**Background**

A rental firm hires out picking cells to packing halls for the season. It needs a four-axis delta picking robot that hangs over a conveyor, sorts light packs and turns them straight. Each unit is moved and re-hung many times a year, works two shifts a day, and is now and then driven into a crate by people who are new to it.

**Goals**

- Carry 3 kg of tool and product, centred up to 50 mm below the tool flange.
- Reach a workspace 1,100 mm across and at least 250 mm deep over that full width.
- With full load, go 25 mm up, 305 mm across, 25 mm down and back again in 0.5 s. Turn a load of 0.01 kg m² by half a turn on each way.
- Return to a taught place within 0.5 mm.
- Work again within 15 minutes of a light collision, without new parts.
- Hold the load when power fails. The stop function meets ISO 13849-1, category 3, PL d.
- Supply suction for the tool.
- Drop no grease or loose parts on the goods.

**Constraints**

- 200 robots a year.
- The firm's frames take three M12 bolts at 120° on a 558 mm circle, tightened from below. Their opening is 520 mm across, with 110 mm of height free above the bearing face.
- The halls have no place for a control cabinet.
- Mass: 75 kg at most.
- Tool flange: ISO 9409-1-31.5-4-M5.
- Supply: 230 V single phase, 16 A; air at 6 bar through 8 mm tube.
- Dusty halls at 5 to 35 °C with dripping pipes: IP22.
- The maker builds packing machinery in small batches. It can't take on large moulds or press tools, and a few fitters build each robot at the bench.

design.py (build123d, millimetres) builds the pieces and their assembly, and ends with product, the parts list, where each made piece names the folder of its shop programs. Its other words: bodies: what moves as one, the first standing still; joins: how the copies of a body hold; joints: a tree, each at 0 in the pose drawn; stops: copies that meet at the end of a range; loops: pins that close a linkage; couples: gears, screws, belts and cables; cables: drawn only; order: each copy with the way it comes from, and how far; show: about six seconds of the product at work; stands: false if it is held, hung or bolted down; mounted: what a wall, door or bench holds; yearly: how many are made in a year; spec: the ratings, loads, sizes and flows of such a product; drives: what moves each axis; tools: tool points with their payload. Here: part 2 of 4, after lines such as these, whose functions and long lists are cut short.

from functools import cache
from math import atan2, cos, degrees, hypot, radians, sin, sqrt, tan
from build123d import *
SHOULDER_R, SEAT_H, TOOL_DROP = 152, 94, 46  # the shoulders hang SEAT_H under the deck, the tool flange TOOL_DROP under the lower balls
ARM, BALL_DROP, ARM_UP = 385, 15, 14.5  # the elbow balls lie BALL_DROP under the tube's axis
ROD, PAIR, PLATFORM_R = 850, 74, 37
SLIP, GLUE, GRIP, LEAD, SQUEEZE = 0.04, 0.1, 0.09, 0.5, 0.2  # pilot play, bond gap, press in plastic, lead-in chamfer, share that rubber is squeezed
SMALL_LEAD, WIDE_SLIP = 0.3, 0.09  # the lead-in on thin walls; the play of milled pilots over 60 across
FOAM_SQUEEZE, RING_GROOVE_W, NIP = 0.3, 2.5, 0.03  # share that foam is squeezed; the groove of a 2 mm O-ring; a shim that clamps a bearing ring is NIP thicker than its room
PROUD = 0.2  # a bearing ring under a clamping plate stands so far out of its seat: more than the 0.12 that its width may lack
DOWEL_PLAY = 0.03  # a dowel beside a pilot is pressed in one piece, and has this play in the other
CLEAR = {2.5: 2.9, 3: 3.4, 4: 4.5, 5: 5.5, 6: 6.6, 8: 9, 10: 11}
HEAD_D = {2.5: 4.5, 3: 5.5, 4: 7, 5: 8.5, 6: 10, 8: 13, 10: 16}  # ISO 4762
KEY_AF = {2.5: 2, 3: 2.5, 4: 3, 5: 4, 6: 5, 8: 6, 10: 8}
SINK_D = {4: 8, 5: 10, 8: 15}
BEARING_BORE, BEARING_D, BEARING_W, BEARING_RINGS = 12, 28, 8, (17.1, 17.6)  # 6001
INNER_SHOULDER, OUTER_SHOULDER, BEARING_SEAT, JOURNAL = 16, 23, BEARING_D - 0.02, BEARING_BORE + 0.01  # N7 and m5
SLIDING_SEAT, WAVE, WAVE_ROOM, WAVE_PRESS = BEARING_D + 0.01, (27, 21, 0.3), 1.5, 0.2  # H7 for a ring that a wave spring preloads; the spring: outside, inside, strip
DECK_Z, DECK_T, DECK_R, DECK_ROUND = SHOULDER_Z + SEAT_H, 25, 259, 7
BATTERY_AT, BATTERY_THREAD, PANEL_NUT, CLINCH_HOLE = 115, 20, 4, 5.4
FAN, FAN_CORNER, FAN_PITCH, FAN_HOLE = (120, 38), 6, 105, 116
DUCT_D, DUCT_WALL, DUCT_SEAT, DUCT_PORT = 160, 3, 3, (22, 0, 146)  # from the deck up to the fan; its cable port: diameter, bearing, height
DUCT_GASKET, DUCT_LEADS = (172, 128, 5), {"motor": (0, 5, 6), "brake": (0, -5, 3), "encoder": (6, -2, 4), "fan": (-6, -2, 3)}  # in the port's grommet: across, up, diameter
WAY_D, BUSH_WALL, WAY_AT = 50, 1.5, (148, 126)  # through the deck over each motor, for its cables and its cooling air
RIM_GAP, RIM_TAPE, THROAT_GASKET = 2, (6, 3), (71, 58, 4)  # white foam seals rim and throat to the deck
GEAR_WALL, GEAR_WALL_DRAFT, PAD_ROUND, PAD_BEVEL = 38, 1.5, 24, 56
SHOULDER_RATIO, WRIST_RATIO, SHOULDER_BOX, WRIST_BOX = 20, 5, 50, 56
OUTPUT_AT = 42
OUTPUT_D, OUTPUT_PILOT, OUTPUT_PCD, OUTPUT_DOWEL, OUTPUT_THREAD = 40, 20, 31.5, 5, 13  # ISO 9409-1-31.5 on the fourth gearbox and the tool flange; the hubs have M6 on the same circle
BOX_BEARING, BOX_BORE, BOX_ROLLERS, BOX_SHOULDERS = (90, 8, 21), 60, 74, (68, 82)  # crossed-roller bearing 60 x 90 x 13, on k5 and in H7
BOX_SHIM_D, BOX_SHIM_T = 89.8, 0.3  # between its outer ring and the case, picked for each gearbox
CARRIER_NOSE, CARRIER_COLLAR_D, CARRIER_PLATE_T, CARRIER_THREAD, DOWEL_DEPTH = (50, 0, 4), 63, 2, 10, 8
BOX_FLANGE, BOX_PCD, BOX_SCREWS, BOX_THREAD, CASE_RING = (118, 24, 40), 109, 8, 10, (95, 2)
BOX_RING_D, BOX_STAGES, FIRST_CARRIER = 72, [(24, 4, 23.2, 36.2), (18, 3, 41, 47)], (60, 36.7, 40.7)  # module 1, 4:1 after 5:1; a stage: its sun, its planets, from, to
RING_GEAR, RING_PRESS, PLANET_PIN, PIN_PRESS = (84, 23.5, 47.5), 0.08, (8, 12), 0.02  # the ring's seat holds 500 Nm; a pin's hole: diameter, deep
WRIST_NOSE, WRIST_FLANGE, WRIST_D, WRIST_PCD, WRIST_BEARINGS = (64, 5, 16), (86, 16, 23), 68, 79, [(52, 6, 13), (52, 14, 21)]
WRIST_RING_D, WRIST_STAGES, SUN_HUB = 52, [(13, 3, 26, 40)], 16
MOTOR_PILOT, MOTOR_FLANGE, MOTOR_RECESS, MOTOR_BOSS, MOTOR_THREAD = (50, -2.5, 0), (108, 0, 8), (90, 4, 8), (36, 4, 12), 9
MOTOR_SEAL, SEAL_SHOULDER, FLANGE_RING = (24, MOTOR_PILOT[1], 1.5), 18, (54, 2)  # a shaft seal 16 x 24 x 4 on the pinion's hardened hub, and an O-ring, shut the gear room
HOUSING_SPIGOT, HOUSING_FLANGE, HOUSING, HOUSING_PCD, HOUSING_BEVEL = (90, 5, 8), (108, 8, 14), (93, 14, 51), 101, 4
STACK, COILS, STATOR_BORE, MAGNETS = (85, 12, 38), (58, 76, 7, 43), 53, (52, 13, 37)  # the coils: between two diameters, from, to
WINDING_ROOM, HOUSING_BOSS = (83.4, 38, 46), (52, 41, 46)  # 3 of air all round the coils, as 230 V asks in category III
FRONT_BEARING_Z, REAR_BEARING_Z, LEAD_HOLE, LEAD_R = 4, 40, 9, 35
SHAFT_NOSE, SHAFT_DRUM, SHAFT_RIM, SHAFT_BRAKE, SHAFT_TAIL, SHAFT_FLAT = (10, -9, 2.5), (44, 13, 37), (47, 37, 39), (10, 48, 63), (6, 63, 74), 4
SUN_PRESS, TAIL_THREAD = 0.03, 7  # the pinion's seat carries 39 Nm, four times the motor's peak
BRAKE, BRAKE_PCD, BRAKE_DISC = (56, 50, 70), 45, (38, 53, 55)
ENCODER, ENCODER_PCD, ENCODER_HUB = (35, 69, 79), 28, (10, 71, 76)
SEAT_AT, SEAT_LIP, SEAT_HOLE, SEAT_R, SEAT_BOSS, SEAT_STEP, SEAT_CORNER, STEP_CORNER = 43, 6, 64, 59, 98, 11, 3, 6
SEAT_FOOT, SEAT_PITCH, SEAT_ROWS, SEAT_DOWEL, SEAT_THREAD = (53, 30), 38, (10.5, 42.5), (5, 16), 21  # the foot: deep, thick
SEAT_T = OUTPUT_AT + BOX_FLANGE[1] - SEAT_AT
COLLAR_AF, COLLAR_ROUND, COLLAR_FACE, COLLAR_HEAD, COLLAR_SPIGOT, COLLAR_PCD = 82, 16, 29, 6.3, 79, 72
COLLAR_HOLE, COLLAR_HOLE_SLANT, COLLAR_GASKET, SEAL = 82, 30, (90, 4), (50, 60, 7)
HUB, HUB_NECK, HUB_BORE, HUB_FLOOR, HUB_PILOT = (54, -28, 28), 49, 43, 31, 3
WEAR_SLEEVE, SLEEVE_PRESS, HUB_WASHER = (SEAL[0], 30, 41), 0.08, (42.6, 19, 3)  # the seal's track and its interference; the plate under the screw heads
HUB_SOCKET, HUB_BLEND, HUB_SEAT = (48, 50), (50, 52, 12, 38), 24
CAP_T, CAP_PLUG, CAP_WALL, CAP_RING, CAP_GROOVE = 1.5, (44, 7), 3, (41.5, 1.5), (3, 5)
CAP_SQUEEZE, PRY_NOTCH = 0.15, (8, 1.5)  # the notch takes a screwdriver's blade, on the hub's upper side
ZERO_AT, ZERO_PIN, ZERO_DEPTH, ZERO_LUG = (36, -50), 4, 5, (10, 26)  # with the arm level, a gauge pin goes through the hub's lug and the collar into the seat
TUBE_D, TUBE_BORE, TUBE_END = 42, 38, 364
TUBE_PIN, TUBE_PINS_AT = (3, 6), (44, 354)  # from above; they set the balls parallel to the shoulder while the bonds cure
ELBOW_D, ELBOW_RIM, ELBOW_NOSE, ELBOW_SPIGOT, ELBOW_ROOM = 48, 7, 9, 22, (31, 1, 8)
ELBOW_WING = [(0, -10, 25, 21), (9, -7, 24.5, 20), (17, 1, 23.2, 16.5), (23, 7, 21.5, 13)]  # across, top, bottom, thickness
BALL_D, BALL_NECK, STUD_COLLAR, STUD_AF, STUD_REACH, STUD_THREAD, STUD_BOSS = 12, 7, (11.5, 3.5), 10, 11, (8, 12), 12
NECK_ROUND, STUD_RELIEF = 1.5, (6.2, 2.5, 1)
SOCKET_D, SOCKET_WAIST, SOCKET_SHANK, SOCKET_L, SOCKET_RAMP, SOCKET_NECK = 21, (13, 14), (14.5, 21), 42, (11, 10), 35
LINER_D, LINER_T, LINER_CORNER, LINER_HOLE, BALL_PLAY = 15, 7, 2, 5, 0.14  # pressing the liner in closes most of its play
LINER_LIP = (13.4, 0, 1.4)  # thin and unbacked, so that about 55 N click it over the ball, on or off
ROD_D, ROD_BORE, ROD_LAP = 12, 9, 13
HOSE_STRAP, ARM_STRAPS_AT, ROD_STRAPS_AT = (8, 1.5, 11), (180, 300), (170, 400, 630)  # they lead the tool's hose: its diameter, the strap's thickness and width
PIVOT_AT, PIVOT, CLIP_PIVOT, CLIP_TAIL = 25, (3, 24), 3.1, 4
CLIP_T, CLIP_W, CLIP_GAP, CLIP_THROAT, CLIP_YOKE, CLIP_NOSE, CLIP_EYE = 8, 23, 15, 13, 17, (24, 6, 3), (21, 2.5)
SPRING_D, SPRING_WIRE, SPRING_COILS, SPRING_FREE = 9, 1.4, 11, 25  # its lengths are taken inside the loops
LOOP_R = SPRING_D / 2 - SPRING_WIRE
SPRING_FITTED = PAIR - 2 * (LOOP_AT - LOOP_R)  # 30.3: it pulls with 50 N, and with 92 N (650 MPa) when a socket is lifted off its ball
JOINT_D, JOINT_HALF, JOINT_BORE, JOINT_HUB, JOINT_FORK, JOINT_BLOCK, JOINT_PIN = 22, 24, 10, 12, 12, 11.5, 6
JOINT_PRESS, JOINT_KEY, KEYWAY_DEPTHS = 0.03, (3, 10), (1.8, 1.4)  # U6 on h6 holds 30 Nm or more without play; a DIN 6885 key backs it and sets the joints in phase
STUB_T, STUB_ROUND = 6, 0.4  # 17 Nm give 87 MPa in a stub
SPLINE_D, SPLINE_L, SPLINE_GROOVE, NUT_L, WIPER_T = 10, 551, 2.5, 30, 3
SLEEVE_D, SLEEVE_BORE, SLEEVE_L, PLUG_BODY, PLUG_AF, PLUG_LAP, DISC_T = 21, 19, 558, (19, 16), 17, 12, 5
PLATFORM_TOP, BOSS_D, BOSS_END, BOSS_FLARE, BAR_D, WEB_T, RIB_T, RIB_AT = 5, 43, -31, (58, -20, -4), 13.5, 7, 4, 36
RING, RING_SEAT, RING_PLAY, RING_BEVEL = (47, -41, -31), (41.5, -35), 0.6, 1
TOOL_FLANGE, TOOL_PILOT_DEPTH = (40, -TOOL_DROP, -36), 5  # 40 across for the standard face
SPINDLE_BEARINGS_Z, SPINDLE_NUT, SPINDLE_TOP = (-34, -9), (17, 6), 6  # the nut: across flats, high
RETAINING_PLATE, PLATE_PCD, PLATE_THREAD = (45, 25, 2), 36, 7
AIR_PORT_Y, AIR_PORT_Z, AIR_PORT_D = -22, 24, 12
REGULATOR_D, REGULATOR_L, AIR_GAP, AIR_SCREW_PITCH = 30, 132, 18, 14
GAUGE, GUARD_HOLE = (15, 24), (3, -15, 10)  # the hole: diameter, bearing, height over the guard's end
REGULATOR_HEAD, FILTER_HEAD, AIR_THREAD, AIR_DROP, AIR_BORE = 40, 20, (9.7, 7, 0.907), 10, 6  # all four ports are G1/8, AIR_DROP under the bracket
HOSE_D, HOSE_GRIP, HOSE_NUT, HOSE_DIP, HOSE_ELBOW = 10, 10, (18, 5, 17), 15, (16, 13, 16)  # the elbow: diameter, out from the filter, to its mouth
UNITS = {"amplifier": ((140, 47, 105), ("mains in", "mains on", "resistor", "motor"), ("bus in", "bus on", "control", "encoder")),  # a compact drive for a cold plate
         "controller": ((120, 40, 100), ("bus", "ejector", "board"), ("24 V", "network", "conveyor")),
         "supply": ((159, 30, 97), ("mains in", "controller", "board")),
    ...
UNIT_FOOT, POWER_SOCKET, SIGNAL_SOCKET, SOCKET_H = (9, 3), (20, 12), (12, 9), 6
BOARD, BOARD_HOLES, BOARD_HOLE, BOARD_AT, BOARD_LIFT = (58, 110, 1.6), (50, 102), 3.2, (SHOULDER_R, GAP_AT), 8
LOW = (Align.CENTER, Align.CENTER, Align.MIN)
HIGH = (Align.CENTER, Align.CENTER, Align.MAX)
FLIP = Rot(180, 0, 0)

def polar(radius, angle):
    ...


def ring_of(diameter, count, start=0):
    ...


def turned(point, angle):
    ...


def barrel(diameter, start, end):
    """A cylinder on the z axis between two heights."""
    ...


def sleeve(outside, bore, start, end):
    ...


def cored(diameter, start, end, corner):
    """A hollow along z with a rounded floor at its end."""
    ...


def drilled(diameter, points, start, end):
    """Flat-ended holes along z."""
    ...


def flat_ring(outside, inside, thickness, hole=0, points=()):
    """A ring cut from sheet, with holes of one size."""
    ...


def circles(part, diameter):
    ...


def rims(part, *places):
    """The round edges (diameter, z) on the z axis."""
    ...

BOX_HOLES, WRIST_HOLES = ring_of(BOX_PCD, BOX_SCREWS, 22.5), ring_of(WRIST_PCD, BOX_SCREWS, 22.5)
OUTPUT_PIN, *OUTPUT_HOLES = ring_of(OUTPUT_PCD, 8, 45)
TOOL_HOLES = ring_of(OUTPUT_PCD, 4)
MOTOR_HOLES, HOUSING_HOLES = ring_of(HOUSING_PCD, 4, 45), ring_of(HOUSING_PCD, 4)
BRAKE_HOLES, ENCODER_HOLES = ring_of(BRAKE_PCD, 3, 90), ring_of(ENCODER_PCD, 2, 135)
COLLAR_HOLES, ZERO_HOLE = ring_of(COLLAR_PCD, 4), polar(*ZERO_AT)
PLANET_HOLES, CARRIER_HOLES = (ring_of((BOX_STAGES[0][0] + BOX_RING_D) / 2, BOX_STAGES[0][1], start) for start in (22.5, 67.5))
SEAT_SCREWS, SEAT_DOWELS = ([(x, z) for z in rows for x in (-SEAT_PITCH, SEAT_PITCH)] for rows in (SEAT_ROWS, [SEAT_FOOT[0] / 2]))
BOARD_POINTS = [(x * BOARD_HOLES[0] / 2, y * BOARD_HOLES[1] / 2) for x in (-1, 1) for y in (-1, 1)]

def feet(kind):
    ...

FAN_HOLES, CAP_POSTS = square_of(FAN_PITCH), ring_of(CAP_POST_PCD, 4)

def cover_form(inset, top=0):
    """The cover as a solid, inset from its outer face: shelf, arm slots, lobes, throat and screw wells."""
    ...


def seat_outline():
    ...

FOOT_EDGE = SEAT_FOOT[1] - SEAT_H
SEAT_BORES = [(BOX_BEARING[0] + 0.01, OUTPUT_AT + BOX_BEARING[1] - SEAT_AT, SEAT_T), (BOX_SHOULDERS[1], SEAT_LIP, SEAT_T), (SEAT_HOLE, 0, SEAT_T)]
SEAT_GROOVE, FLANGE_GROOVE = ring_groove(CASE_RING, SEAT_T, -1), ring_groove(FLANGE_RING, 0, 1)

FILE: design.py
def make_motor_seat():
    """An angle that holds a shoulder's bearing and gearbox under the deck on two rows of screws, and leads their heat there; -y is up, z = 0 the collar's side."""
    with BuildPart() as part:
        extrude(seat_outline(), amount=SEAT_T, dir=(0, 0, 1))
        with Locations((0, -SEAT_H, 0)):
            Box(2 * SEAT_R, SEAT_FOOT[1], SEAT_FOOT[0], align=(Align.CENTER, Align.MIN, Align.MIN))
        fillet(part.edges().filter_by(Axis.X).sort_by_distance((0, FOOT_EDGE, SEAT_T))[0], SEAT_CORNER)
        with BuildSketch() as step:  # room for the cover's lobe
            Rectangle(3 * SEAT_R, 2 * SEAT_R, align=(Align.CENTER, Align.MIN))
            Circle(SEAT_BOSS / 2, mode=Mode.SUBTRACT)
            fillet(step.vertices().sort_by_distance((0, 0, 0))[:2], STEP_CORNER)
        extrude(amount=SEAT_STEP, mode=Mode.SUBTRACT)
        add([*(barrel(*bore) for bore in SEAT_BORES), sleeve(*SEAT_GROOVE), *drilled(ZERO_PIN, [ZERO_HOLE], 0, ZERO_DEPTH)], mode=Mode.SUBTRACT)
        chamfer(rims(part, SEAT_BORES[0][::2], (SEAT_HOLE, 0)), LEAD)
        add(drilled(CLEAR[5], BOX_HOLES, 0, SEAT_T) + drilled(SINK_D[5], BOX_HOLES, 0, SEAT_STEP) + drilled(4, COLLAR_HOLES, 0, SEAT_LIP), mode=Mode.SUBTRACT)
        holes = drilled(8, SEAT_SCREWS, -SEAT_THREAD, 0) + drilled(SEAT_DOWEL[0], SEAT_DOWELS, -SEAT_DOWEL[1] / 2, 0)
        add([Pos(0, -SEAT_H, 0) * Rot(90, 0, 0) * hole for hole in holes], mode=Mode.SUBTRACT)
    return part.part


CASE_STEPS = [(BOX_BEARING[0] - SLIP, BOX_BEARING[2] + BOX_SHIM_T - NIP, BOX_FLANGE[1]), BOX_FLANGE, (MOTOR_FLANGE[0], BOX_FLANGE[2], SHOULDER_BOX)]
CASE_BORES = [(RING_GEAR[0], CASE_STEPS[0][1], RING_GEAR[2]), (MOTOR_PILOT[0], RING_GEAR[2], SHOULDER_BOX)]


def make_gearbox_case():
    """Takes the ring gear and centres the motor; its spigot clamps the bearing's outer ring in the seat, through a shim."""
    with BuildPart() as part:
        add([barrel(*step) for step in CASE_STEPS])
        add([barrel(*bore) for bore in CASE_BORES], mode=Mode.SUBTRACT)
        chamfer(rims(part, CASE_STEPS[0][:2], BOX_FLANGE[:2], CASE_STEPS[2][::2], CASE_BORES[0][:2], CASE_BORES[1][::2]), LEAD)
        add(drilled(5, BOX_HOLES, BOX_FLANGE[1], BOX_FLANGE[1] + BOX_THREAD) + drilled(4, MOTOR_HOLES, SHOULDER_BOX - MOTOR_THREAD, SHOULDER_BOX), mode=Mode.SUBTRACT)
    return part.part


CARRIER_BACK, CARRIER_PILOT = BOX_BEARING[2] - PROUD, (OUTPUT_PILOT, 0, HUB_PILOT + 1)
CARRIER_STEPS = [CARRIER_NOSE, (CARRIER_COLLAR_D, CARRIER_NOSE[2], BOX_BEARING[1]), (BOX_BORE + 0.01, BOX_BEARING[1], CARRIER_BACK)]


def make_gearbox_carrier():
    """A shoulder's output: the hub bolts to its front, and the last stage's four planet pins are pressed into its back."""
    with BuildPart() as part:
        add([barrel(*step) for step in CARRIER_STEPS])
        add(barrel(*CARRIER_PILOT), mode=Mode.SUBTRACT)
        chamfer(rims(part, CARRIER_NOSE[:2], CARRIER_PILOT[:2], CARRIER_STEPS[2][::2]), LEAD)
        add(drilled(6, OUTPUT_HOLES, 0, OUTPUT_THREAD) + drilled(OUTPUT_DOWEL + DOWEL_PLAY, [OUTPUT_PIN], 0, DOWEL_DEPTH), mode=Mode.SUBTRACT)
        add(drilled(PLANET_PIN[0], PLANET_HOLES, CARRIER_BACK - PLANET_PIN[1], CARRIER_BACK) + drilled(4, CARRIER_HOLES, CARRIER_BACK - CARRIER_THREAD, CARRIER_BACK), mode=Mode.SUBTRACT)
    return part.part


def make_carrier_plate():
    """Clamps the bearing's inner ring on the carrier."""
    with BuildPart() as part:
        add(flat_ring(BOX_SHOULDERS[0], 0, CARRIER_PLATE_T, CLEAR[4], CARRIER_HOLES))
        add(drilled(CLEAR[PLANET_PIN[0]], PLANET_HOLES, 0, CARRIER_PLATE_T), mode=Mode.SUBTRACT)
    return part.part


FRONT_SEAT = (SLIDING_SEAT, FRONT_BEARING_Z - WAVE_ROOM, MOTOR_BOSS[2])
REAR_SEAT = (SLIDING_SEAT, HOUSING_BOSS[1], REAR_BEARING_Z + BEARING_W)
BRAKE_SEAT = (BRAKE[0] + SLIP, BRAKE[1], HOUSING[2])


def make_motor_flange():
    """The motor's front shield, and the sealed back wall of the gear room; the front bearing floats in it, against a wave spring."""
    pilot = (MOTOR_PILOT[0] - SLIP, *MOTOR_PILOT[1:])
    with BuildPart() as part:
        add([barrel(*pilot), barrel(*MOTOR_FLANGE)])
        add(barrel(*MOTOR_RECESS), mode=Mode.SUBTRACT)
        add(barrel(*MOTOR_BOSS))
        add([barrel(*MOTOR_SEAL), barrel(SEAL_SHOULDER, MOTOR_SEAL[2], FRONT_SEAT[1]), barrel(*FRONT_SEAT), sleeve(*FLANGE_GROOVE)], mode=Mode.SUBTRACT)
        chamfer(rims(part, pilot[:2], MOTOR_SEAL[:2], MOTOR_RECESS[::2], MOTOR_FLANGE[:2], FRONT_SEAT[::2]), LEAD)
        add(drilled(CLEAR[4], MOTOR_HOLES, *MOTOR_FLANGE[1:]) + drilled(4, HOUSING_HOLES, *MOTOR_FLANGE[1:]), mode=Mode.SUBTRACT)
    return part.part


def make_motor_housing():
    """Takes the stator and the rear bearing, and centres the brake; the lead leaves through its back, in a grommet."""
    spigot = (HOUSING_SPIGOT[0] - WIDE_SLIP, *HOUSING_SPIGOT[1:])
    with BuildPart() as part:
        add([barrel(*spigot), barrel(*HOUSING_FLANGE), barrel(*HOUSING)])
        chamfer(rims(part, HOUSING[::2]), HOUSING_BEVEL)
        add([barrel(STACK[0], spigot[1], STACK[2]), barrel(*WINDING_ROOM)], mode=Mode.SUBTRACT)
        add(barrel(*HOUSING_BOSS))
        add([barrel(*REAR_SEAT), barrel(OUTER_SHOULDER, REAR_SEAT[2], HOUSING[2]), barrel(*BRAKE_SEAT)], mode=Mode.SUBTRACT)
        chamfer(rims(part, spigot[:2], (STACK[0], spigot[1]), REAR_SEAT[:2], HOUSING_FLANGE[::2]), LEAD)
        add(drilled(CLEAR[4], HOUSING_HOLES + MOTOR_HOLES, *HOUSING_FLANGE[1:]) + drilled(3, BRAKE_HOLES, HOUSING_BOSS[1], BRAKE[1]), mode=Mode.SUBTRACT)
        add(drilled(LEAD_HOLE, [(0, -LEAD_R)], WINDING_ROOM[2], HOUSING[2]), mode=Mode.SUBTRACT)
    return part.part


def flat(start, end):
    """What a drive flat takes from a 10 mm shaft."""
    return Pos(SHAFT_FLAT, -5, start) * Solid.make_box(5, 10, end - start)


SHAFT_STEPS = [(SHAFT_NOSE[0] + SUN_PRESS, *SHAFT_NOSE[1:]), (JOURNAL, SHAFT_NOSE[2], FRONT_BEARING_Z + BEARING_W), (INNER_SHOULDER, FRONT_BEARING_Z + BEARING_W, REAR_BEARING_Z),
               (SHAFT_DRUM[0] - GLUE, *SHAFT_DRUM[1:]), SHAFT_RIM, (JOURNAL, REAR_BEARING_Z, SHAFT_BRAKE[1]), (SHAFT_BRAKE[0] - SLIP, *SHAFT_BRAKE[1:]), SHAFT_TAIL]
BRAKE_FLAT = (BRAKE[1] + 1, SHAFT_BRAKE[2])


def make_rotor_shaft():
    """The sun pinion is pressed on its nose, a flat drives the brake's hub, and a screw clamps the encoder's hub on its tail."""
    with BuildPart() as part:
        add([barrel(*step) for step in SHAFT_STEPS])
        chamfer(rims(part, *(SHAFT_STEPS[k][:2] for k in (0, 1, 3)), *(SHAFT_STEPS[k][::2] for k in (5, 6, 7))), LEAD)
        add([flat(*BRAKE_FLAT), barrel(3, SHAFT_TAIL[2] - TAIL_THREAD, SHAFT_TAIL[2])], mode=Mode.SUBTRACT)
    return part.part


# ================================================================ upper arms
@cache
def collar_outline():
    with BuildSketch() as plan:
        RegularPolygon(COLLAR_AF / 2, 8, major_radius=False, rotation=22.5)
        fillet(plan.vertices(), COLLAR_ROUND)
    return plan.sketch


COLLAR_PILOT = (SEAT_HOLE - WIDE_SLIP, SEAT_AT, SEAT_AT + 2)
COLLAR_GRIP, COLLAR_BORE, SEAL_Z = 10, SEAL[0] + 1, OUTPUT_AT - 1 - SEAL[2]
COLLAR_SHOULDER = Plane.XY.offset(COLLAR_FACE + COLLAR_HEAD).rotated((GEAR_WALL_DRAFT, 0, 0))  # parallel to the cover's wall


def make_collar():
    """Passes the cover's wall and carries the hub's lip seal."""
    with BuildPart() as part:
        extrude(Plane.XY.offset(COLLAR_FACE) * collar_outline(), amount=2 * COLLAR_HEAD)
        split(bisect_by=COLLAR_SHOULDER, keep=Keep.BOTTOM)
        add([barrel(COLLAR_SPIGOT, COLLAR_FACE, SEAT_AT), barrel(*COLLAR_PILOT)])
        add([barrel(COLLAR_BORE, COLLAR_FACE, SEAT_AT), barrel(SEAL[1], SEAL_Z, COLLAR_PILOT[2])], mode=Mode.SUBTRACT)
        chamfer(rims(part, COLLAR_PILOT[::2], (SEAL[1], COLLAR_PILOT[2]), (COLLAR_BORE, COLLAR_FACE)), LEAD)
        add(drilled(CLEAR[4], [*COLLAR_HOLES, ZERO_HOLE], COLLAR_FACE, SEAT_AT) + drilled(SINK_D[4], COLLAR_HOLES, COLLAR_FACE, SEAT_AT - COLLAR_GRIP), mode=Mode.SUBTRACT)
    return part.part


def make_collar_gasket():
    with BuildPart() as part:
        with BuildSketch():
            Circle(COLLAR_GASKET[0] / 2)
            Circle(COLLAR_SPIGOT / 2, mode=Mode.SUBTRACT)
        extrude(amount=COLLAR_GASKET[1])
    return part.part


@cache
def hub_casting():
    """Barrel and arm socket, blended into each other, with the lug for the gauge pin on top."""
    with BuildPart() as part:
        with BuildSketch(Plane.YZ):
            RectangleRounded(HUB_BLEND[1], HUB_BLEND[0], HUB_BLEND[2])
        with BuildSketch(Plane.YZ.offset(HUB_BLEND[3])):
            RectangleRounded(HUB_SOCKET[0], HUB_SOCKET[0], HUB_SOCKET[0] / 2 - 0.5)
        with BuildSketch(Plane.YZ.offset(HUB_SOCKET[1])):
            RectangleRounded(HUB_SOCKET[0], HUB_SOCKET[0], HUB_SOCKET[0] / 2 - 0.5)
        loft(ruled=True)
        add(barrel(*HUB))
        with BuildSketch(), Locations(polar(ZERO_AT[0] / 2, ZERO_AT[1])):
            SlotCenterToCenter(ZERO_AT[0], ZERO_LUG[0], rotation=ZERO_AT[1])
        extrude(amount=ZERO_LUG[1])
    return part.part


HUB_SPIGOT = (OUTPUT_PILOT - SLIP, OUTPUT_AT, OUTPUT_AT + HUB_PILOT)
CAP_SEAT, CAP_D = (CAP_PLUG[0], HUB[1], HUB[1] + CAP_PLUG[1] + 1), HUB[0] - 1
CAP_ROOT = CAP_PLUG[0] - 2 * (1 - CAP_SQUEEZE) * CAP_RING[1]


def make_hub():
    """Seven M6 of class 12.9, at 15 kN each, hold 250 Nm by friction; the dowel only clocks it. The arm is mastered on the reamed hole in its lug."""
    with BuildPart() as part:
        add([hub_casting(), barrel(HUB_NECK, HUB[2], OUTPUT_AT), barrel(*HUB_SPIGOT)])
        add([barrel(HUB_BORE, HUB[1], HUB_FLOOR), barrel(*CAP_SEAT), Rot(0, 90, 0) * barrel(TUBE_D + GLUE, HUB_SEAT, HUB_SOCKET[1])], mode=Mode.SUBTRACT)
        mouth = circles(part, TUBE_D + GLUE).sort_by(Axis.X)[-1]
        chamfer([mouth, *rims(part, (HUB_NECK, OUTPUT_AT), HUB_SPIGOT[::2], (CAP_PLUG[0], HUB[1]))], LEAD)
        add(drilled(CLEAR[6], OUTPUT_HOLES, HUB_FLOOR, OUTPUT_AT) + drilled(OUTPUT_DOWEL, [OUTPUT_PIN], HUB_FLOOR, OUTPUT_AT) + drilled(ZERO_PIN, [ZERO_HOLE], 0, ZERO_LUG[1]), mode=Mode.SUBTRACT)
        add(Pos(TUBE_PINS_AT[0], 0, 0) * Rot(90, 0, 0) * barrel(TUBE_PIN[0], 0, HUB[0]), mode=Mode.SUBTRACT)
        with Locations((0, 0, HUB[1])):
            Box(PRY_NOTCH[0], HUB[0], PRY_NOTCH[1], align=(Align.CENTER, Align.MAX, Align.MIN), mode=Mode.SUBTRACT)
    return part.part


def make_hub_washer():
    """Spreads the seven screw heads over the hub's floor."""
    outside, inside, thickness = HUB_WASHER
    with BuildPart() as part:
        with BuildSketch():
            Circle(outside / 2)
            Circle(inside / 2, mode=Mode.SUBTRACT)
            with Locations(OUTPUT_PIN, *OUTPUT_HOLES):
                Circle(CLEAR[6] / 2, mode=Mode.SUBTRACT)
        extrude(amount=thickness)
    return part.part


def make_hub_cap():
    """Keeps loose bolts off the goods; it slides in, and its O-ring alone holds it. z = 0 at the hub's end."""
    with BuildPart() as part:
        add([barrel(CAP_D, -CAP_T, 0), barrel(CAP_PLUG[0] - GLUE, 0, CAP_PLUG[1])])
        chamfer(rims(part, (CAP_D, -CAP_T), (CAP_PLUG[0] - GLUE, CAP_PLUG[1])), LEAD)
        add([barrel(CAP_PLUG[0] - 2 * CAP_WALL, 0, CAP_PLUG[1]), sleeve(CAP_D, CAP_ROOT, *CAP_GROOVE)], mode=Mode.SUBTRACT)
    return part.part


STUD_FACE = PAIR / 2 - STUD_REACH
STUD_DEPTH = STUD_THREAD[1] + 2
ELBOW_SHOULDER = TUBE_END - ARM


def cross_bar(belly, end):
    """A spindle along y that ends in two stud bosses."""
    with BuildPart() as part:
        with BuildSketch():
            with BuildLine():
                Polyline((STUD_BOSS / 2, STUD_FACE), (0, STUD_FACE), (0, -STUD_FACE), (STUD_BOSS / 2, -STUD_FACE))
                ThreePointArc((STUD_BOSS / 2, -STUD_FACE), (belly / 2, 0), (STUD_BOSS / 2, STUD_FACE))
            make_face()
            Rectangle(STUD_BOSS / 2, 2 * end, align=(Align.MIN, Align.CENTER))
        revolve(axis=Axis.Y)
    return part.part


def stud_holes(place):
    return [place * Rot(90 * side, 0, 0) * barrel(STUD_THREAD[0], STUD_FACE - STUD_DEPTH, STUD_FACE) for side in (-1, 1)]


@cache
def elbow_casting(stock=0):
    """The domed head, which flares into two stud bosses; z runs along the arm, +x is down, z = 0 at the balls."""
    rows = [*ELBOW_WING, (STUD_FACE, BALL_DROP - STUD_BOSS / 2, BALL_DROP + STUD_BOSS / 2, STUD_BOSS + 0.2)]
    with BuildPart() as wing:
        for y, top, bottom, thickness in [(-row[0], *row[1:]) for row in rows[:0:-1]] + rows:
            with BuildSketch(Plane.XZ.offset(y)), Locations(((top + bottom) / 2, 0)):
                Ellipse(max(bottom - top, thickness + 0.1) / 2, thickness / 2)
        loft()
        if stock:
            with Locations((BALL_DROP, 0, 0)):
                Cylinder(STUD_BOSS / 2 - 0.1, 2 * (STUD_FACE + stock), rotation=(90, 0, 0))
    with BuildPart() as part:
        with BuildSketch(Plane.XZ) as section:
            with BuildLine():
                Polyline((ELBOW_D / 2, ELBOW_RIM), (ELBOW_D / 2, ELBOW_SHOULDER - stock), (0, ELBOW_SHOULDER - stock), (0, ELBOW_NOSE))
                TangentArc((0, ELBOW_NOSE), (ELBOW_D / 2, ELBOW_RIM), tangent=(1, 0))
            make_face()
            fillet(section.vertices().group_by(Axis.X)[-1].sort_by(Axis.Y)[-1], 1.5)
        revolve(axis=Axis.Z)
        add(wing.part)
    return part.part


ELBOW_PLUG = (TUBE_BORE - GLUE, ELBOW_SHOULDER - ELBOW_SPIGOT, ELBOW_SHOULDER)


def make_elbow_head():
    with BuildPart() as part:
        add([elbow_casting(), barrel(*ELBOW_PLUG)])
        chamfer(rims(part, ELBOW_PLUG[:2]), LEAD)
        add([cored(ELBOW_ROOM[0], ELBOW_PLUG[1], *ELBOW_ROOM[1:]), *stud_holes(Pos(BALL_DROP, 0, 0))], mode=Mode.SUBTRACT)
        add(Pos(0, 0, TUBE_PINS_AT[1] - ARM) * Rot(0, -90, 0) * barrel(TUBE_PIN[0], 0, ELBOW_D), mode=Mode.SUBTRACT)
    return part.part


# ================================================================ ball joints
def make_ball_stud():
    """z = 0 at the ball's centre, the thread toward -z."""
    thread, reach = STUD_THREAD
    with BuildPart() as part:
        Sphere(BALL_D / 2)
        add([barrel(BALL_NECK, -STUD_REACH, 0), barrel(STUD_COLLAR[0], -STUD_REACH, STUD_COLLAR[1] - STUD_REACH), barrel(thread, -STUD_REACH - reach, -STUD_REACH)])
        fillet(rims(part, (BALL_NECK, STUD_COLLAR[1] - STUD_REACH)), NECK_ROUND)
        with BuildSketch(Plane.XZ), Locations((STUD_RELIEF[0] / 2, -STUD_REACH)):
            RectangleRounded(thread, *STUD_RELIEF[1:], align=(Align.MIN, Align.MAX))
        revolve(axis=Axis.Z, mode=Mode.SUBTRACT)
        chamfer(rims(part, (thread, -STUD_REACH - reach)), LEAD)
        with Locations((0, 0, -STUD_REACH)), Locations((0, STUD_AF, 0), (0, -STUD_AF, 0)):
            Box(STUD_AF, STUD_AF, STUD_COLLAR[1], align=LOW, mode=Mode.SUBTRACT)  # spanner flats
    return part.part


@cache
def socket_blank():
    """The socket as turned: z = 0 at the ball's centre, the rod toward +z."""
    head, waist, shank = SOCKET_D / 2, (SOCKET_WAIST[0] / 2, SOCKET_WAIST[1]), (SOCKET_SHANK[0] / 2, SOCKET_SHANK[1])
    with BuildPart() as part:
        with BuildSketch(Plane.XZ):
            with BuildLine():
                dome = CenterArc((0, 0), head, -90, 90 + SOCKET_NECK)
                TangentArc(dome @ 1, waist, tangent=dome % 1)
                Polyline(waist, shank, (shank[0], SOCKET_L - SMALL_LEAD), (shank[0] - SMALL_LEAD, SOCKET_L), (0, SOCKET_L), (0, -head))
            make_face()
        revolve(axis=Axis.Z)
        add(barrel(ROD_D + GLUE, SOCKET_L - ROD_LAP, SOCKET_L), mode=Mode.SUBTRACT)
        chamfer(rims(part, (ROD_D + GLUE, SOCKET_L)), SMALL_LEAD)
    return part.part


def liner_body(diameter):
    return cored(diameter, 0, -LINER_T, LINER_CORNER)


def make_socket():
    """Open toward +x, where the other rod of the pair lies. A rod's two sockets cure with these flats on one bed, over two master balls 850 apart."""
    start, radius = SOCKET_RAMP
    with BuildPart() as part:
        add(socket_blank())
        with BuildSketch(Plane.XZ):
            with Locations((radius, start)):
                Circle(radius)
                Rectangle(2 * radius, SOCKET_D + start, align=(Align.CENTER, Align.MAX))
        extrude(amount=SOCKET_D, both=True, mode=Mode.SUBTRACT)
        add(Rot(0, 90, 0) * liner_body(LINER_D), mode=Mode.SUBTRACT)
        chamfer(circles(part, LINER_D).sort_by(Axis.X)[-1], SMALL_LEAD)
        add(Pos(0, 0, PIVOT_AT) * Rot(90, 0, 0) * barrel(PIVOT[0], -SOCKET_D, SOCKET_D), mode=Mode.SUBTRACT)
    return part.part


def make_liner():
    """Its lip reaches just past the ball's middle: it clicks on, and jumps off under overload. The spring holds it on its floor."""
    with BuildPart() as part:
        add([liner_body(LINER_D + GRIP), barrel(*LINER_LIP)])
        Sphere((BALL_D + BALL_PLAY) / 2, mode=Mode.SUBTRACT)
        add(barrel(LINER_HOLE, -LINER_T, 0), mode=Mode.SUBTRACT)  # an M6 screw driven in here jacks it out
    return part.part

@cache
def clip_blank():
    """The horseshoe: z = 0 is the parting, the origin its pivot, +x toward the spring."""
    nose, nose_w, nose_t = CLIP_NOSE
    with BuildPart() as part:
        with BuildSketch() as plan:
            Polygon((-CLIP_TAIL, -CLIP_W / 2), (CLIP_YOKE - 5, -CLIP_W / 2), (CLIP_YOKE + 1, -nose_w / 2), (nose, -nose_w / 2),
                    (nose, nose_w / 2), (CLIP_YOKE + 1, nose_w / 2), (CLIP_YOKE - 5, CLIP_W / 2), (-CLIP_TAIL, CLIP_W / 2), align=None)
            fillet(plan.vertices().group_by(Axis.X)[1], 6)
            with Locations((CLIP_THROAT - CLIP_W, 0)):
                RectangleRounded(2 * CLIP_W, CLIP_GAP, CLIP_GAP / 2 - 1, mode=Mode.SUBTRACT)
        extrude(amount=CLIP_T / 2, taper=1)
        fillet(part.edges().filter_by(Axis.Y).group_by(Axis.Z)[-1].group_by(Axis.X)[0], CLIP_T / 2 - 1)
        mirror(about=Plane.XY)
        with BuildSketch(Plane.XZ):
            for side in (-1, 1):
                Polygon((CLIP_THROAT + 0.5, side * CLIP_T / 2), (CLIP_YOKE + 1.5, side * nose_t / 2), (nose, side * nose_t / 2), (nose, side * CLIP_T / 2), align=None)
        extrude(amount=CLIP_W, both=True, mode=Mode.SUBTRACT)
        add(drilled(CLIP_EYE[1], [(CLIP_EYE[0], 0)], -CLIP_T, CLIP_T), mode=Mode.SUBTRACT)
    return part.part


def make_clip():
    with BuildPart() as part:
        add(clip_blank())
        add(Rot(90, 0, 0) * barrel(CLIP_PIVOT, -CLIP_W, CLIP_W), mode=Mode.SUBTRACT)
    return part.part


# ================================================================ fourth axis and platform
@cache
def joint_key():
    """As it lies in the +x side of a stub that stands on z = 0."""
    side, length = JOINT_KEY
    with BuildPart() as part:
        with BuildSketch(Plane.YZ.offset(JOINT_BORE / 2 - KEYWAY_DEPTHS[0])), Locations((0, JOINT_HUB / 2)):
            SlotOverall(length, side, rotation=90)
        extrude(amount=side)
    return part.part


@cache
def joint_stub():
    """The ground and keyed seat of a universal joint's hub; z = 0 at its root."""
    with BuildPart() as part:
        add([barrel(JOINT_BORE + 1, -1, 0), barrel(JOINT_BORE, 0, JOINT_HUB)])
        fillet(rims(part, (JOINT_BORE, 0)), STUB_ROUND)
        chamfer(rims(part, (JOINT_BORE, JOINT_HUB)), LEAD)
        add(joint_key(), mode=Mode.SUBTRACT)
    return part.part


STUB_STEPS = [(OUTPUT_D, -STUB_T, 0), (OUTPUT_PILOT - SLIP, 0, HUB_PILOT)]


def make_drive_stub():
    """From the fourth gearbox's flange to the upper universal joint; it comes out with telescope and platform, through the cover's throat."""
    with BuildPart() as part:
        add([barrel(*step) for step in STUB_STEPS])
        chamfer(rims(part, STUB_STEPS[0][:2], STUB_STEPS[1][::2]), LEAD)
        add(Pos(0, 0, -STUB_T) * FLIP * joint_stub())
        add(drilled(CLEAR[5], TOOL_HOLES, -STUB_T, 0) + drilled(OUTPUT_DOWEL + DOWEL_PLAY, [OUTPUT_PIN], -STUB_T, 0), mode=Mode.SUBTRACT)
    return part.part


PLUG_STEPS = [(PLUG_BODY[0], -PLUG_BODY[1], -1.5), (SLEEVE_D, -1.5, 0), (SLEEVE_BORE - GLUE, 0, PLUG_LAP)]
PLUG_ROOM = (13, 5 - PLUG_BODY[1], PLUG_LAP)


def make_tube_plug():
    """The telescope tube's lower end, with two flats that clock it while its bond cures; z = 0 where the tube stands on it."""
    body = PLUG_STEPS[0]
    with BuildPart() as part:
        add([barrel(*step) for step in PLUG_STEPS])
        chamfer(rims(part, body[:2], PLUG_STEPS[2][::2]), LEAD)
        with Locations((0, PLUG_AF, body[1]), (0, -PLUG_AF, body[1])):
            Box(PLUG_AF, PLUG_AF, body[2] - body[1], align=LOW, mode=Mode.SUBTRACT)
        add(Pos(0, 0, body[1]) * FLIP * joint_stub())
        add(barrel(*PLUG_ROOM), mode=Mode.SUBTRACT)
    return part.part


DISC_VENTS, DISC_VENT_D = ring_of(14.5, 3), 2


def make_guide_disc():
    """Steers the spline's tip in the tube; the vents let the air pass."""
    with BuildPart() as part:
        add(barrel(SLEEVE_BORE - GLUE, -DISC_T, 0))
        chamfer(part.edges().filter_by(GeomType.CIRCLE), LEAD)
        add([barrel(CLEAR[4], -DISC_T, 0), *drilled(DISC_VENT_D, DISC_VENTS, -DISC_T, 0)], mode=Mode.SUBTRACT)
    return part.part


BARS = [Rot(0, 0, a) * Pos(PLATFORM_R, 0, 0) for a in (0, 120, 240)]


@cache
def platform_casting(stock=0):
    """A flared, ribbed boss under a triangle of three stud bars."""
    flare_d, flare_from, flare_to = BOSS_FLARE
    with BuildPart() as rib:
        with BuildSketch(Plane.XZ):
            with BuildLine():
                tip = hypot(PLATFORM_R, STUD_FACE) - 4
                Polyline((tip, -3), (tip, 0), (BOSS_D / 2 - 3, 0), (BOSS_D / 2 - 3, BOSS_END), (RING[0] / 2 - 0.5, BOSS_END), (RING[0] / 2 - 0.3, flare_from - 2))
                TangentArc((RING[0] / 2 - 0.3, flare_from - 2), (tip, -3), tangent=(0.05, 1))
            make_face()
        extrude(amount=RIB_T / 2, both=True)
    with BuildPart() as part:
        with BuildSketch(Plane.XZ):
            with BuildLine():
                Polyline((flare_d / 2, flare_to), (flare_d / 2, PLATFORM_TOP + stock), (0, PLATFORM_TOP + stock), (0, RING_SEAT[1] - stock), (BOSS_D / 2, RING_SEAT[1] - stock), (BOSS_D / 2, flare_from))
                TangentArc((BOSS_D / 2, flare_from), (flare_d / 2, flare_to), tangent=(0, 1))
            make_face()
        revolve(axis=Axis.Z)
        with BuildSketch():
            Polygon(*[turned((PLATFORM_R, side * (STUD_FACE - 6)), a) for a in (0, 120, 240) for side in (-1, 1)], align=None)
        extrude(amount=WEB_T / 2, both=True)
        add([bar * cross_bar(BAR_D, STUD_FACE + stock) for bar in BARS])
        add([Rot(0, 0, a + side * (RIB_AT - 7)) * rib.part for a in (0, 120, 240) for side in (-1, 1)])
    return part.part


# The upper bearing, clamped between its shoulder and a plate, holds the spindle both ways; the lower one floats, and a wave spring preloads the two.
PLATE_Z, PLATE_HOLES = SPINDLE_BEARINGS_Z[1] + BEARING_W, ring_of(PLATE_PCD, 3)
PLATFORM_BORES = [(SLIDING_SEAT, RING_SEAT[1], SPINDLE_BEARINGS_Z[0] + BEARING_W + WAVE_ROOM), (OUTER_SHOULDER, RING_SEAT[1], PLATFORM_TOP),
                  (BEARING_SEAT, SPINDLE_BEARINGS_Z[1], PLATFORM_TOP), (RETAINING_PLATE[0] + 1, PLATE_Z - PROUD, PLATFORM_TOP)]


def make_platform():
    with BuildPart() as part:
        add(platform_casting())
        add([sleeve(RING[0], RING_SEAT[0] - GLUE, RING_SEAT[1], BOSS_END), *(barrel(*bore) for bore in PLATFORM_BORES)], mode=Mode.SUBTRACT)
        chamfer(rims(part, (SLIDING_SEAT, RING_SEAT[1]), (BEARING_SEAT, PLATFORM_BORES[3][1])), LEAD)
        add([hole for bar in BARS for hole in stud_holes(bar)] + drilled(3, PLATE_HOLES, PLATE_Z - PLATE_THREAD, PLATE_Z), mode=Mode.SUBTRACT)
    return part.part


def make_retaining_plate():
    """Holds the upper bearing's outer ring down."""
    return flat_ring(*RETAINING_PLATE, CLEAR[3], PLATE_HOLES)


def make_platform_ring():
    """Closes a narrow gap round the tool flange."""
    with BuildPart() as part:
        add(barrel(*RING))
        chamfer(rims(part, RING[:2], RING[::2]), RING_BEVEL)
        add([barrel(TOOL_FLANGE[0] + RING_PLAY, *RING[1:]), barrel(*RING_SEAT, RING[2])], mode=Mode.SUBTRACT)
    return part.part


SPINDLE_THREAD = (BEARING_BORE, PLATE_Z, SPINDLE_TOP)
SPACER = (INNER_SHOULDER, BEARING_BORE + GLUE, SPINDLE_BEARINGS_Z[0] + BEARING_W, SPINDLE_BEARINGS_Z[1])
SLINGER = (BEARING_D - 2, TOOL_FLANGE[2], SPINDLE_BEARINGS_Z[0] - 0.5)  # closes the seat's mouth, so that no grease reaches the goods
SPINDLE_STEPS = [TOOL_FLANGE, SLINGER, (INNER_SHOULDER, SLINGER[2], SPINDLE_BEARINGS_Z[0]), (JOURNAL, SPINDLE_BEARINGS_Z[0], SPACER[2]), (BEARING_BORE, SPACER[2], SPINDLE_TOP)]


def make_spindle():
    """Ends in the tool flange, ISO 9409-1-31.5-4-M5."""
    with BuildPart() as part:
        add([barrel(*step) for step in SPINDLE_STEPS])
        add(barrel(OUTPUT_PILOT, TOOL_FLANGE[1], TOOL_FLANGE[1] + TOOL_PILOT_DEPTH), mode=Mode.SUBTRACT)
        chamfer(rims(part, TOOL_FLANGE[:2], (OUTPUT_PILOT, TOOL_FLANGE[1])), LEAD)
        chamfer(rims(part, SPINDLE_THREAD[::2]), SMALL_LEAD)
        add(Pos(0, 0, SPINDLE_TOP) * joint_stub())
        add(drilled(5, TOOL_HOLES, *TOOL_FLANGE[1:]) + drilled(OUTPUT_DOWEL, [OUTPUT_PIN], *TOOL_FLANGE[1:]), mode=Mode.SUBTRACT)
    return part.part


def make_spindle_spacer():
    """Between the inner rings, so that the nut clamps them and not the balls."""
    with BuildPart() as part:
        add(sleeve(*SPACER))
        chamfer(rims(part, (SPACER[1], SPACER[2]), (SPACER[1], SPACER[3])), SMALL_LEAD)
    return part.part


def make_brake_board():
    with BuildPart() as part:
        with BuildSketch():
            Rectangle(*BOARD[:2])
            with Locations(*BOARD_POINTS):
                Circle(BOARD_HOLE / 2, mode=Mode.SUBTRACT)
        extrude(amount=BOARD[2])
    return part.part


# ================================================================ bought parts
# Standard parts have their standard's sizes; the electric and air units are plain cases of their class's catalogue size
@cache
def cap_screw(d, length):
    with BuildPart() as part:
        add([barrel(HEAD_D[d], 0, d), barrel(d, -length, 0)])
        chamfer(rims(part, (HEAD_D[d], d), (d, -length)), min(0.1 * d, 0.6))
        with BuildSketch(Plane.XY.offset(d)):
            RegularPolygon(KEY_AF[d] / 2, 6, major_radius=False)
        extrude(amount=-0.55 * d, mode=Mode.SUBTRACT)
    return part.part


@cache
def button_screw(d, length):
    with BuildPart() as part:
        with BuildSketch(Plane.XZ):
            with BuildLine():
                Polyline((0.38 * d, 0.55 * d), (0, 0.55 * d), (0, -length), (0.4 * d, -length), (d / 2, 0.1 * d - length), (d / 2, 0), (0.95 * d, 0), (0.95 * d, 0.08 * d))
                RadiusArc((0.38 * d, 0.55 * d), (0.95 * d, 0.08 * d), d)
            make_face()
        revolve(axis=Axis.Z)
        with BuildSketch(Plane.XY.offset(0.55 * d)):
            RegularPolygon(0.3 * d, 6, major_radius=False)
        extrude(amount=-0.33 * d, mode=Mode.SUBTRACT)
    return part.part


@cache
def dowel(d, length):
    with BuildPart() as part:
        add(barrel(d, 0, length))
        chamfer(part.edges().filter_by(GeomType.CIRCLE), 0.1 * d)
    return part.part


def o_ring(bore, cord):
    with BuildPart() as part:
        Torus((bore + cord) / 2, cord / 2)
    return part.part


def hexagon(across, start, end):
    with BuildPart() as part:
        with BuildSketch(Plane.XY.offset(start)):
            RegularPolygon(across / 2, 6, major_radius=False)
        extrude(amount=end - start)
    return part.part


def stack(solids, hollows=()):
    """A plain bought part: what it is, less its holes."""
    with BuildPart() as part:
        add([barrel(*s) if isinstance(s, tuple) else s for s in solids])
        if hollows:
            add([barrel(*h) if isinstance(h, tuple) else h for h in hollows], mode=Mode.SUBTRACT)
    return part.part


def bearing_ring(seat, race, start=0, end=BEARING_W):
    with BuildPart() as part:
        add(sleeve(max(seat, race), min(seat, race), start, end))
        chamfer(rims(part, (seat, start), (seat, end)), 0.3)
    return part.part


def shaft_seal(shaft, outside, width):
    """z = 0 at its closed back."""
    return stack([(outside, 0, width)], [(shaft, 0, width), sleeve(outside - 3, shaft + 3, 2, width)])


def grooved_pin():  # the three ridges as one band
    diameter, length = PIVOT
    return stack([dowel(*PIVOT), (diameter + 0.08, length / 3, 2 * length / 3)])


def lock_nut():
    """Its collar bears on the inner ring only."""
    across, height = SPINDLE_NUT
    return stack([(across - 0.5, 0, 1), hexagon(across, 1, height)], [(BEARING_BORE, 0, height)])


def panel_nut(size, across):
    return stack([hexagon(across, -PANEL_NUT, 0)], [(size, -PANEL_NUT, 0)])


def clinch_nut():
    return stack([(7.9, 0, 2), (CLINCH_HOLE, -0.9, 0)], [(4, -0.9, 2)])


def wave_spring():
    """Three waves; it stands on z = 0 and is drawn a little into the ring that it presses."""
    outside, inside, strip = WAVE
    swing = (WAVE_ROOM + WAVE_PRESS - strip) / 2
    edges = [Edge.make_spline([Vector(*polar(d / 2, a), swing * (1 + cos(radians(3 * a)))) for a in range(0, 360, 15)], periodic=True) for d in (outside, inside)]
    return Solid.extrude(Face.make_surface_from_curves(*edges), (0, 0, strip))


def lead_grommet():
    """Grips a motor's lead; z = 0 on the housing's back."""
    wall = HOUSING[2] - WINDING_ROOM[2]
    return stack([(LEAD_HOLE + 0.3, -wall, 0), (LEAD_HOLE + 3, 0, 1.5), (LEAD_HOLE + 2, -wall - 1, -wall)], [(6, -wall - 1, 1.5)])


def bush(hole):
    """Lines a hole in the deck; its flange lies on the underside."""
    return stack([(hole + 0.3, 0, DECK_T - 1), (hole + 4, -BUSH_WALL, 0)], [(hole - 2 * BUSH_WALL, -BUSH_WALL, DECK_T)])


def wrist_case():
    plate, bearings = WRIST_BOX - MOTOR_THREAD - 1, (*WRIST_BEARINGS[0][:2], WRIST_BEARINGS[1][2])
    room = [(OUTPUT_D + 0.2, 0, bearings[1]), bearings, (WRIST_RING_D + 0.4, bearings[2], plate), (MOTOR_PILOT[0], plate, WRIST_BOX)]
    holes = drilled(4, WRIST_HOLES, *WRIST_FLANGE[1:]) + drilled(4, MOTOR_HOLES, WRIST_BOX - MOTOR_THREAD, WRIST_BOX)
    return stack([WRIST_NOSE, WRIST_FLANGE, (WRIST_D, WRIST_FLANGE[2], plate), (MOTOR_FLANGE[0], plate, WRIST_BOX)], room + holes)


def planets(ring_d, stage, foot, seats=None):  # without their teeth and needles
    """A stage's planets, on pins that reach down to foot."""
    sun, count, start, end = stage
    seats = seats or ring_of((sun + ring_d) / 2, count)
    return drilled((ring_d - sun) / 2 - 0.2, seats, start, end) + drilled(PLANET_PIN[0] + PIN_PRESS, seats, foot, end)


def wrist_carrier():  # its planets turn with it
    back = WRIST_STAGES[0][2] - 0.5
    holes = [CARRIER_PILOT, *drilled(5, OUTPUT_HOLES, 0, OUTPUT_THREAD), *drilled(OUTPUT_DOWEL, [OUTPUT_PIN], 0, DOWEL_DEPTH)]
    return stack([(OUTPUT_D, 0, back), *planets(WRIST_RING_D, WRIST_STAGES[0], back)], holes)


def shoulder_planets():  # the first stage, with its carrier and the last stage's floating sun, turns as one with the output
    last, first = BOX_STAGES
    return stack([(last[0] + 0.2, last[2], FIRST_CARRIER[1]), FIRST_CARRIER, *planets(BOX_RING_D, first, FIRST_CARRIER[2])])


def output_planet():
    """One of the last stage's four, on its own pin, which is pressed into the carrier by itself."""
    return stack(planets(BOX_RING_D, BOX_STAGES[0], CARRIER_BACK - PLANET_PIN[1], [(0, 0)]))


def gearbox_sun(length, stage):
    """z = 0 at the gearbox's back; its hub has a lead-in for the seal's lip."""
    sun, _, start, end = stage
    with BuildPart() as part:
        add([barrel(sun, start - length, end - length), barrel(SUN_HUB, end - length, SHAFT_NOSE[2])])
        chamfer(rims(part, (SUN_HUB, SHAFT_NOSE[2])), 0.8)
        add(barrel(SHAFT_NOSE[0], SHAFT_NOSE[1] - 1, SHAFT_NOSE[2]), mode=Mode.SUBTRACT)
    return part.part


def stator():
    inside, outside, start, end = COILS
    coils = [Rot(0, 0, 30 * k) * Pos(inside / 2, -6.5, start) * Solid.make_box((outside - inside) / 2, 13, end - start) for k in range(12)]
    return stack([(STACK[0] - GLUE, *STACK[1:]), *coils], [(STATOR_BORE, start, end)])


def brake():
    """A recess in its back centres the encoder."""
    room = [(17, *BRAKE[1:]), (BRAKE_DISC[0] + 1, BRAKE_DISC[1] - 0.1, BRAKE_DISC[2] + 0.1), (ENCODER[0] + SLIP, ENCODER[1], BRAKE[2])]
    return stack([BRAKE], room + drilled(CLEAR[3], BRAKE_HOLES, *BRAKE[1:]) + drilled(3, ENCODER_HOLES, ENCODER[1] - 8, ENCODER[1]))


def brake_disc():
    start, end = BRAKE[1:]
    with BuildPart() as bore:
        add(barrel(SHAFT_BRAKE[0], start, end))
        add(Pos(SLIP, 0, 0) * flat(start, end), mode=Mode.SUBTRACT)
    return stack([(16, *BRAKE_FLAT), BRAKE_DISC], [bore.part])


def yoke():
    """Half of a universal joint; its pins lie along x."""
    with BuildPart() as part:
        with BuildSketch(Plane.YZ):
            Circle(JOINT_FORK / 2 - 0.5)
            Rectangle(JOINT_FORK - 1, JOINT_HALF, align=(Align.CENTER, Align.MAX))
        extrude(amount=JOINT_D, both=True)
        Box(JOINT_FORK, JOINT_D, 2 * JOINT_HALF, mode=Mode.SUBTRACT)
        add(barrel(JOINT_D - 0.4, -JOINT_HALF, JOINT_HALF), mode=Mode.INTERSECT)
        add(sleeve(JOINT_D, JOINT_BORE - JOINT_PRESS, -JOINT_HALF, JOINT_HUB - JOINT_HALF))
        chamfer(rims(part, (JOINT_BORE - JOINT_PRESS, -JOINT_HALF)), LEAD)
        with Locations((0, 0, -JOINT_HALF)):
            Box(JOINT_BORE / 2 + KEYWAY_DEPTHS[1], JOINT_KEY[0], JOINT_HUB, align=(Align.MIN, Align.CENTER, Align.MIN), mode=Mode.SUBTRACT)
        Cylinder((JOINT_PIN + SLIP) / 2, 2 * JOINT_D, rotation=(0, 90, 0), mode=Mode.SUBTRACT)
    return part.part


def joint_cross():
    with BuildPart() as part:
        Box(JOINT_BLOCK + 0.4, JOINT_BLOCK + 0.4, JOINT_BLOCK - 2)
        Cylinder(JOINT_PIN / 2, JOINT_D - 1, rotation=(0, 90, 0))
        Cylinder(JOINT_PIN / 2, JOINT_D - 1, rotation=(90, 0, 0))
    return part.part


def extension_spring():  # the coils as rings
    """Stretched to its fitted length; z = 0 at the centre of the first loop."""
    radius, wire, turns = (SPRING_D - SPRING_WIRE) / 2, SPRING_WIRE / 2, SPRING_COILS + 1
    span, body, past = SPRING_FITTED - 2 * LOOP_R, turns * SPRING_WIRE + SPRING_FITTED - SPRING_FREE, 30
    with BuildPart() as part:
        with BuildSketch(Plane.XZ):
            with Locations((radius, span / 2)):
                Rectangle(0.2, body - SPRING_WIRE)
                with GridLocations(0, (body - SPRING_WIRE) / SPRING_COILS, 1, turns):
                    RegularPolygon(wire, 6)
        revolve(axis=Axis.Z)
        with BuildPart(mode=Mode.PRIVATE) as loop:
            with BuildSketch(), Locations((radius, 0)):
                RegularPolygon(wire, 8)
            revolve(axis=Axis.Y, revolution_arc=180 + 2 * past)
        with Locations(Rot(0, -past, 0), Pos(0, 0, span) * Rot(0, 180 - past, 0)):
            add(loop.part)
    return part.part


def arm_tube():
    pins = [Pos(0, 0, x - HUB_SEAT) * Rot(90, 0, 0) * barrel(TUBE_PIN[0], 0, TUBE_D) for x in TUBE_PINS_AT]
    return stack([(TUBE_D, 0, TUBE_END - HUB_SEAT)], [(TUBE_BORE, 0, TUBE_END - HUB_SEAT), *pins])


def hose_strap(tube):
    """One loop on an arm or a rod, and one toward +x for the tool's hose, which isn't drawn."""
    hose, thickness, width = HOSE_STRAP
    eye = Pos((tube + hose) / 2 + thickness, 0, 0)
    return stack([(tube + 2 * thickness, 0, width), eye * barrel(hose + 2 * thickness, 0, width)], [(tube, 0, width), eye * barrel(hose, 0, width)])


def spline_shaft():
    grooves = drilled(SPLINE_GROOVE, ring_of(SPLINE_D, 2, 90), -SPLINE_L, -JOINT_HUB - 1)
    return stack([(SPLINE_D - SLIP, -SPLINE_L, -JOINT_HUB), Pos(0, 0, -JOINT_HUB - 1) * dowel(JOINT_BORE, JOINT_HUB + 1)], [*grooves, (4, -SPLINE_L, 12 - SPLINE_L), Pos(0, 0, -JOINT_HUB) * joint_key()])


def spline_nut():
    return stack([sleeve(SLEEVE_BORE - GLUE, SPLINE_D, 0, NUT_L), *drilled(SPLINE_GROOVE - SLIP, ring_of(SPLINE_D, 2, 90), 2, NUT_L - 2)])


def unit_sockets(kind):
    """Where each socket's mouth lies on a unit's top."""
    (length, width, height), *rows = UNITS[kind]
    return {name: (length * ((k + 0.5) / len(row) - 0.5), width * ((n + 0.5) / len(rows) - 0.5), height) for n, row in enumerate(rows) for k, name in enumerate(row)}


def boxed_unit(kind, ribs=0):
    """Its sockets are coded by a rib, which stands at another place on each; their pins aren't drawn"""
    (length, width, height), sockets = UNITS[kind][0], unit_sockets(kind)
    height -= SOCKET_H * bool(sockets)
    with BuildPart() as part:
        Box(length, width, height, align=LOW)
        chamfer(part.edges().filter_by(Axis.Z), 2)
        if ribs:
            with Locations((0, 0, height / 2)), GridLocations(length / (ribs + 1), width, ribs, 2):
                Box(3, 4, height - 12, mode=Mode.SUBTRACT)
        Box(length + 2 * UNIT_FOOT[0], 16, UNIT_FOOT[1], align=LOW)
        add(drilled(CLEAR[4], feet(kind), 0, UNIT_FOOT[1]), mode=Mode.SUBTRACT)
        for k, (name, mouth) in enumerate(sockets.items()):
            long, wide = POWER_SOCKET if name.split()[0] in ("mains", "motor", "resistor") else SIGNAL_SOCKET
            with Locations(mouth):
                Box(long, wide, SOCKET_H, align=HIGH)
                with Locations(((k % 4 - 1.5) * long / 4, wide / 2)):
                    Box(2, 3, SOCKET_H, align=HIGH)
    return part.part


EJECTOR_AIR, EJECTOR_LEAD, EJECTOR_SILENCER, EJECTOR_STUB, TUBE_GRIP = (-22, -8), (22, 9), (22, -8), 6, 14


def ejector():
    """On its front: the air inlet, the lead, the silencer, and the suction filter's bowl, which takes the tool's hose and screws off by hand."""
    height = UNITS["ejector"][0][2]
    ports = [*drilled(12, [EJECTOR_AIR], height, height + EJECTOR_STUB), *drilled(8, [EJECTOR_LEAD], height, height + EJECTOR_STUB), *drilled(11, [EJECTOR_SILENCER], height, height + 16)]
    return stack([boxed_unit("ejector"), (22, height, height + 14), (13, height + 14, height + 20), *ports], [(8, height + 8, height + 20), *drilled(AIR_BORE, [EJECTOR_AIR], height + EJECTOR_STUB - TUBE_GRIP, height + EJECTOR_STUB)])


def gland():
    with BuildPart() as part:
        add([barrel(AIR_PORT_D, -8, 5.5), hexagon(15, 0, 3.5), barrel(16.7, 5.5, 22)])
        fillet(rims(part, (16.7, 22)), 3)
        add(barrel(7, -8, 22), mode=Mode.SUBTRACT)
    return part.part


def fan():
    """With the finger guard on its outlet; the blades aren't drawn"""
    side, height = FAN
    with BuildPart() as part:
        with BuildSketch():
            RectangleRounded(side, side, FAN_CORNER)
            Circle(FAN_HOLE / 2, mode=Mode.SUBTRACT)
        extrude(amount=height)
        add([barrel(50, 4, height), *(sleeve(d + 3, d, height - 2, height) for d in range(60, FAN_HOLE, 12))])
        with Locations((0, 0, height)), PolarLocations(0, 2, angular_range=180):
            Box(side - 2, 3, 2, align=HIGH)
        add(drilled(CLEAR[4], FAN_HOLES, 0, height), mode=Mode.SUBTRACT)
    return part.part


def duct_grommet():
    """Split, so that the leads go in with their plugs on; z = 0 on the duct's outside."""
    hole, wall = DUCT_PORT[0], DUCT_WALL + 1.1
    leads = [Pos(x, y) * barrel(d, -wall - 1, 1.5) for x, y, d in DUCT_LEADS.values()]
    return stack([(hole + 0.3, -wall, 0), (hole + 4, 0, 1.5), (hole + 2, -wall - 1, -wall)], leads)


def rim_seal():
    """Foam tape on the deck's underside, along the cover's rim."""
    width, thickness = RIM_TAPE
    rim = cover_form(0, -RIM_GAP).faces().sort_by(Axis.Z)[-1].outer_wire()
    return Solid.extrude(Pos(0, 0, RIM_GAP) * Face(rim.offset_2d(1), [rim.offset_2d(1 - width)]), (0, 0, -thickness))


def bowl(diameter, length, head):
    """The clear bowl inside an air unit's guard."""
    return barrel(diameter - 4, 8 - length, -head - 4)


def gauge():
    """The rectangular gauge in the regulator's outer face; its rim lies behind the window's edge."""
    with BuildPart() as part:
        with Locations((REGULATOR_D / 2, 0, -REGULATOR_HEAD / 2)):
            Box(3, *GAUGE, align=(Align.MAX, Align.CENTER, Align.CENTER))
            Cylinder(2, 2, rotation=(0, 90, 0))
            with Locations((-3, 0, 0)):
                Box(3, *(side + 3 for side in GAUGE), align=(Align.MAX, Align.CENTER, Align.CENTER))
    return part.part


def air_ports(diameter):
    """An air unit's inlet and outlet, z pointing out."""
    return [Pos(0, side * diameter / 2, -AIR_DROP) * Rot(-90 * side, 0, 0) for side in (1, -1)]


def air_nipple():
    size, reach, _ = AIR_THREAD
    return stack([(size, -reach, AIR_GAP + reach), hexagon(13, 0, AIR_GAP)], [(AIR_BORE, -reach, AIR_GAP + reach)])


def hose_elbow():
    """It swivels on its stem; the hose leaves along +x."""
    (size, reach, _), (body, out, mouth) = AIR_THREAD, HOSE_ELBOW
    leg = Pos(0, 0, out) * Rot(0, 90, 0)
    return stack([(size, -reach, 0), hexagon(13, 0, 4), (11, 4, out), leg * cored(body, mouth, -body / 2, 2)],
                 [(AIR_BORE, -reach, out), leg * barrel(AIR_BORE + 1, -4, mouth), leg * barrel(HOSE_D, mouth - HOSE_GRIP, mouth)])


def hose_fitting():
    """A ribbed nut grips the hose outside the crown; inside it takes the 6 mm tube."""
    nut, start, end = HOSE_NUT
    return stack([hexagon(17, 0, start), HOSE_NUT, (AIR_PORT_D, -14, 0)], [(AIR_BORE, -14, end), (HOSE_D, end - HOSE_GRIP, end), *drilled(2, ring_of(nut, 12), start + 2, end)])


def guard_hole():
    diameter, bearing, height = GUARD_HOLE
    return Pos(0, 0, height - REGULATOR_L) * Rot(0, 0, bearing) * Rot(0, 90, 0) * barrel(diameter, 0, REGULATOR_D)
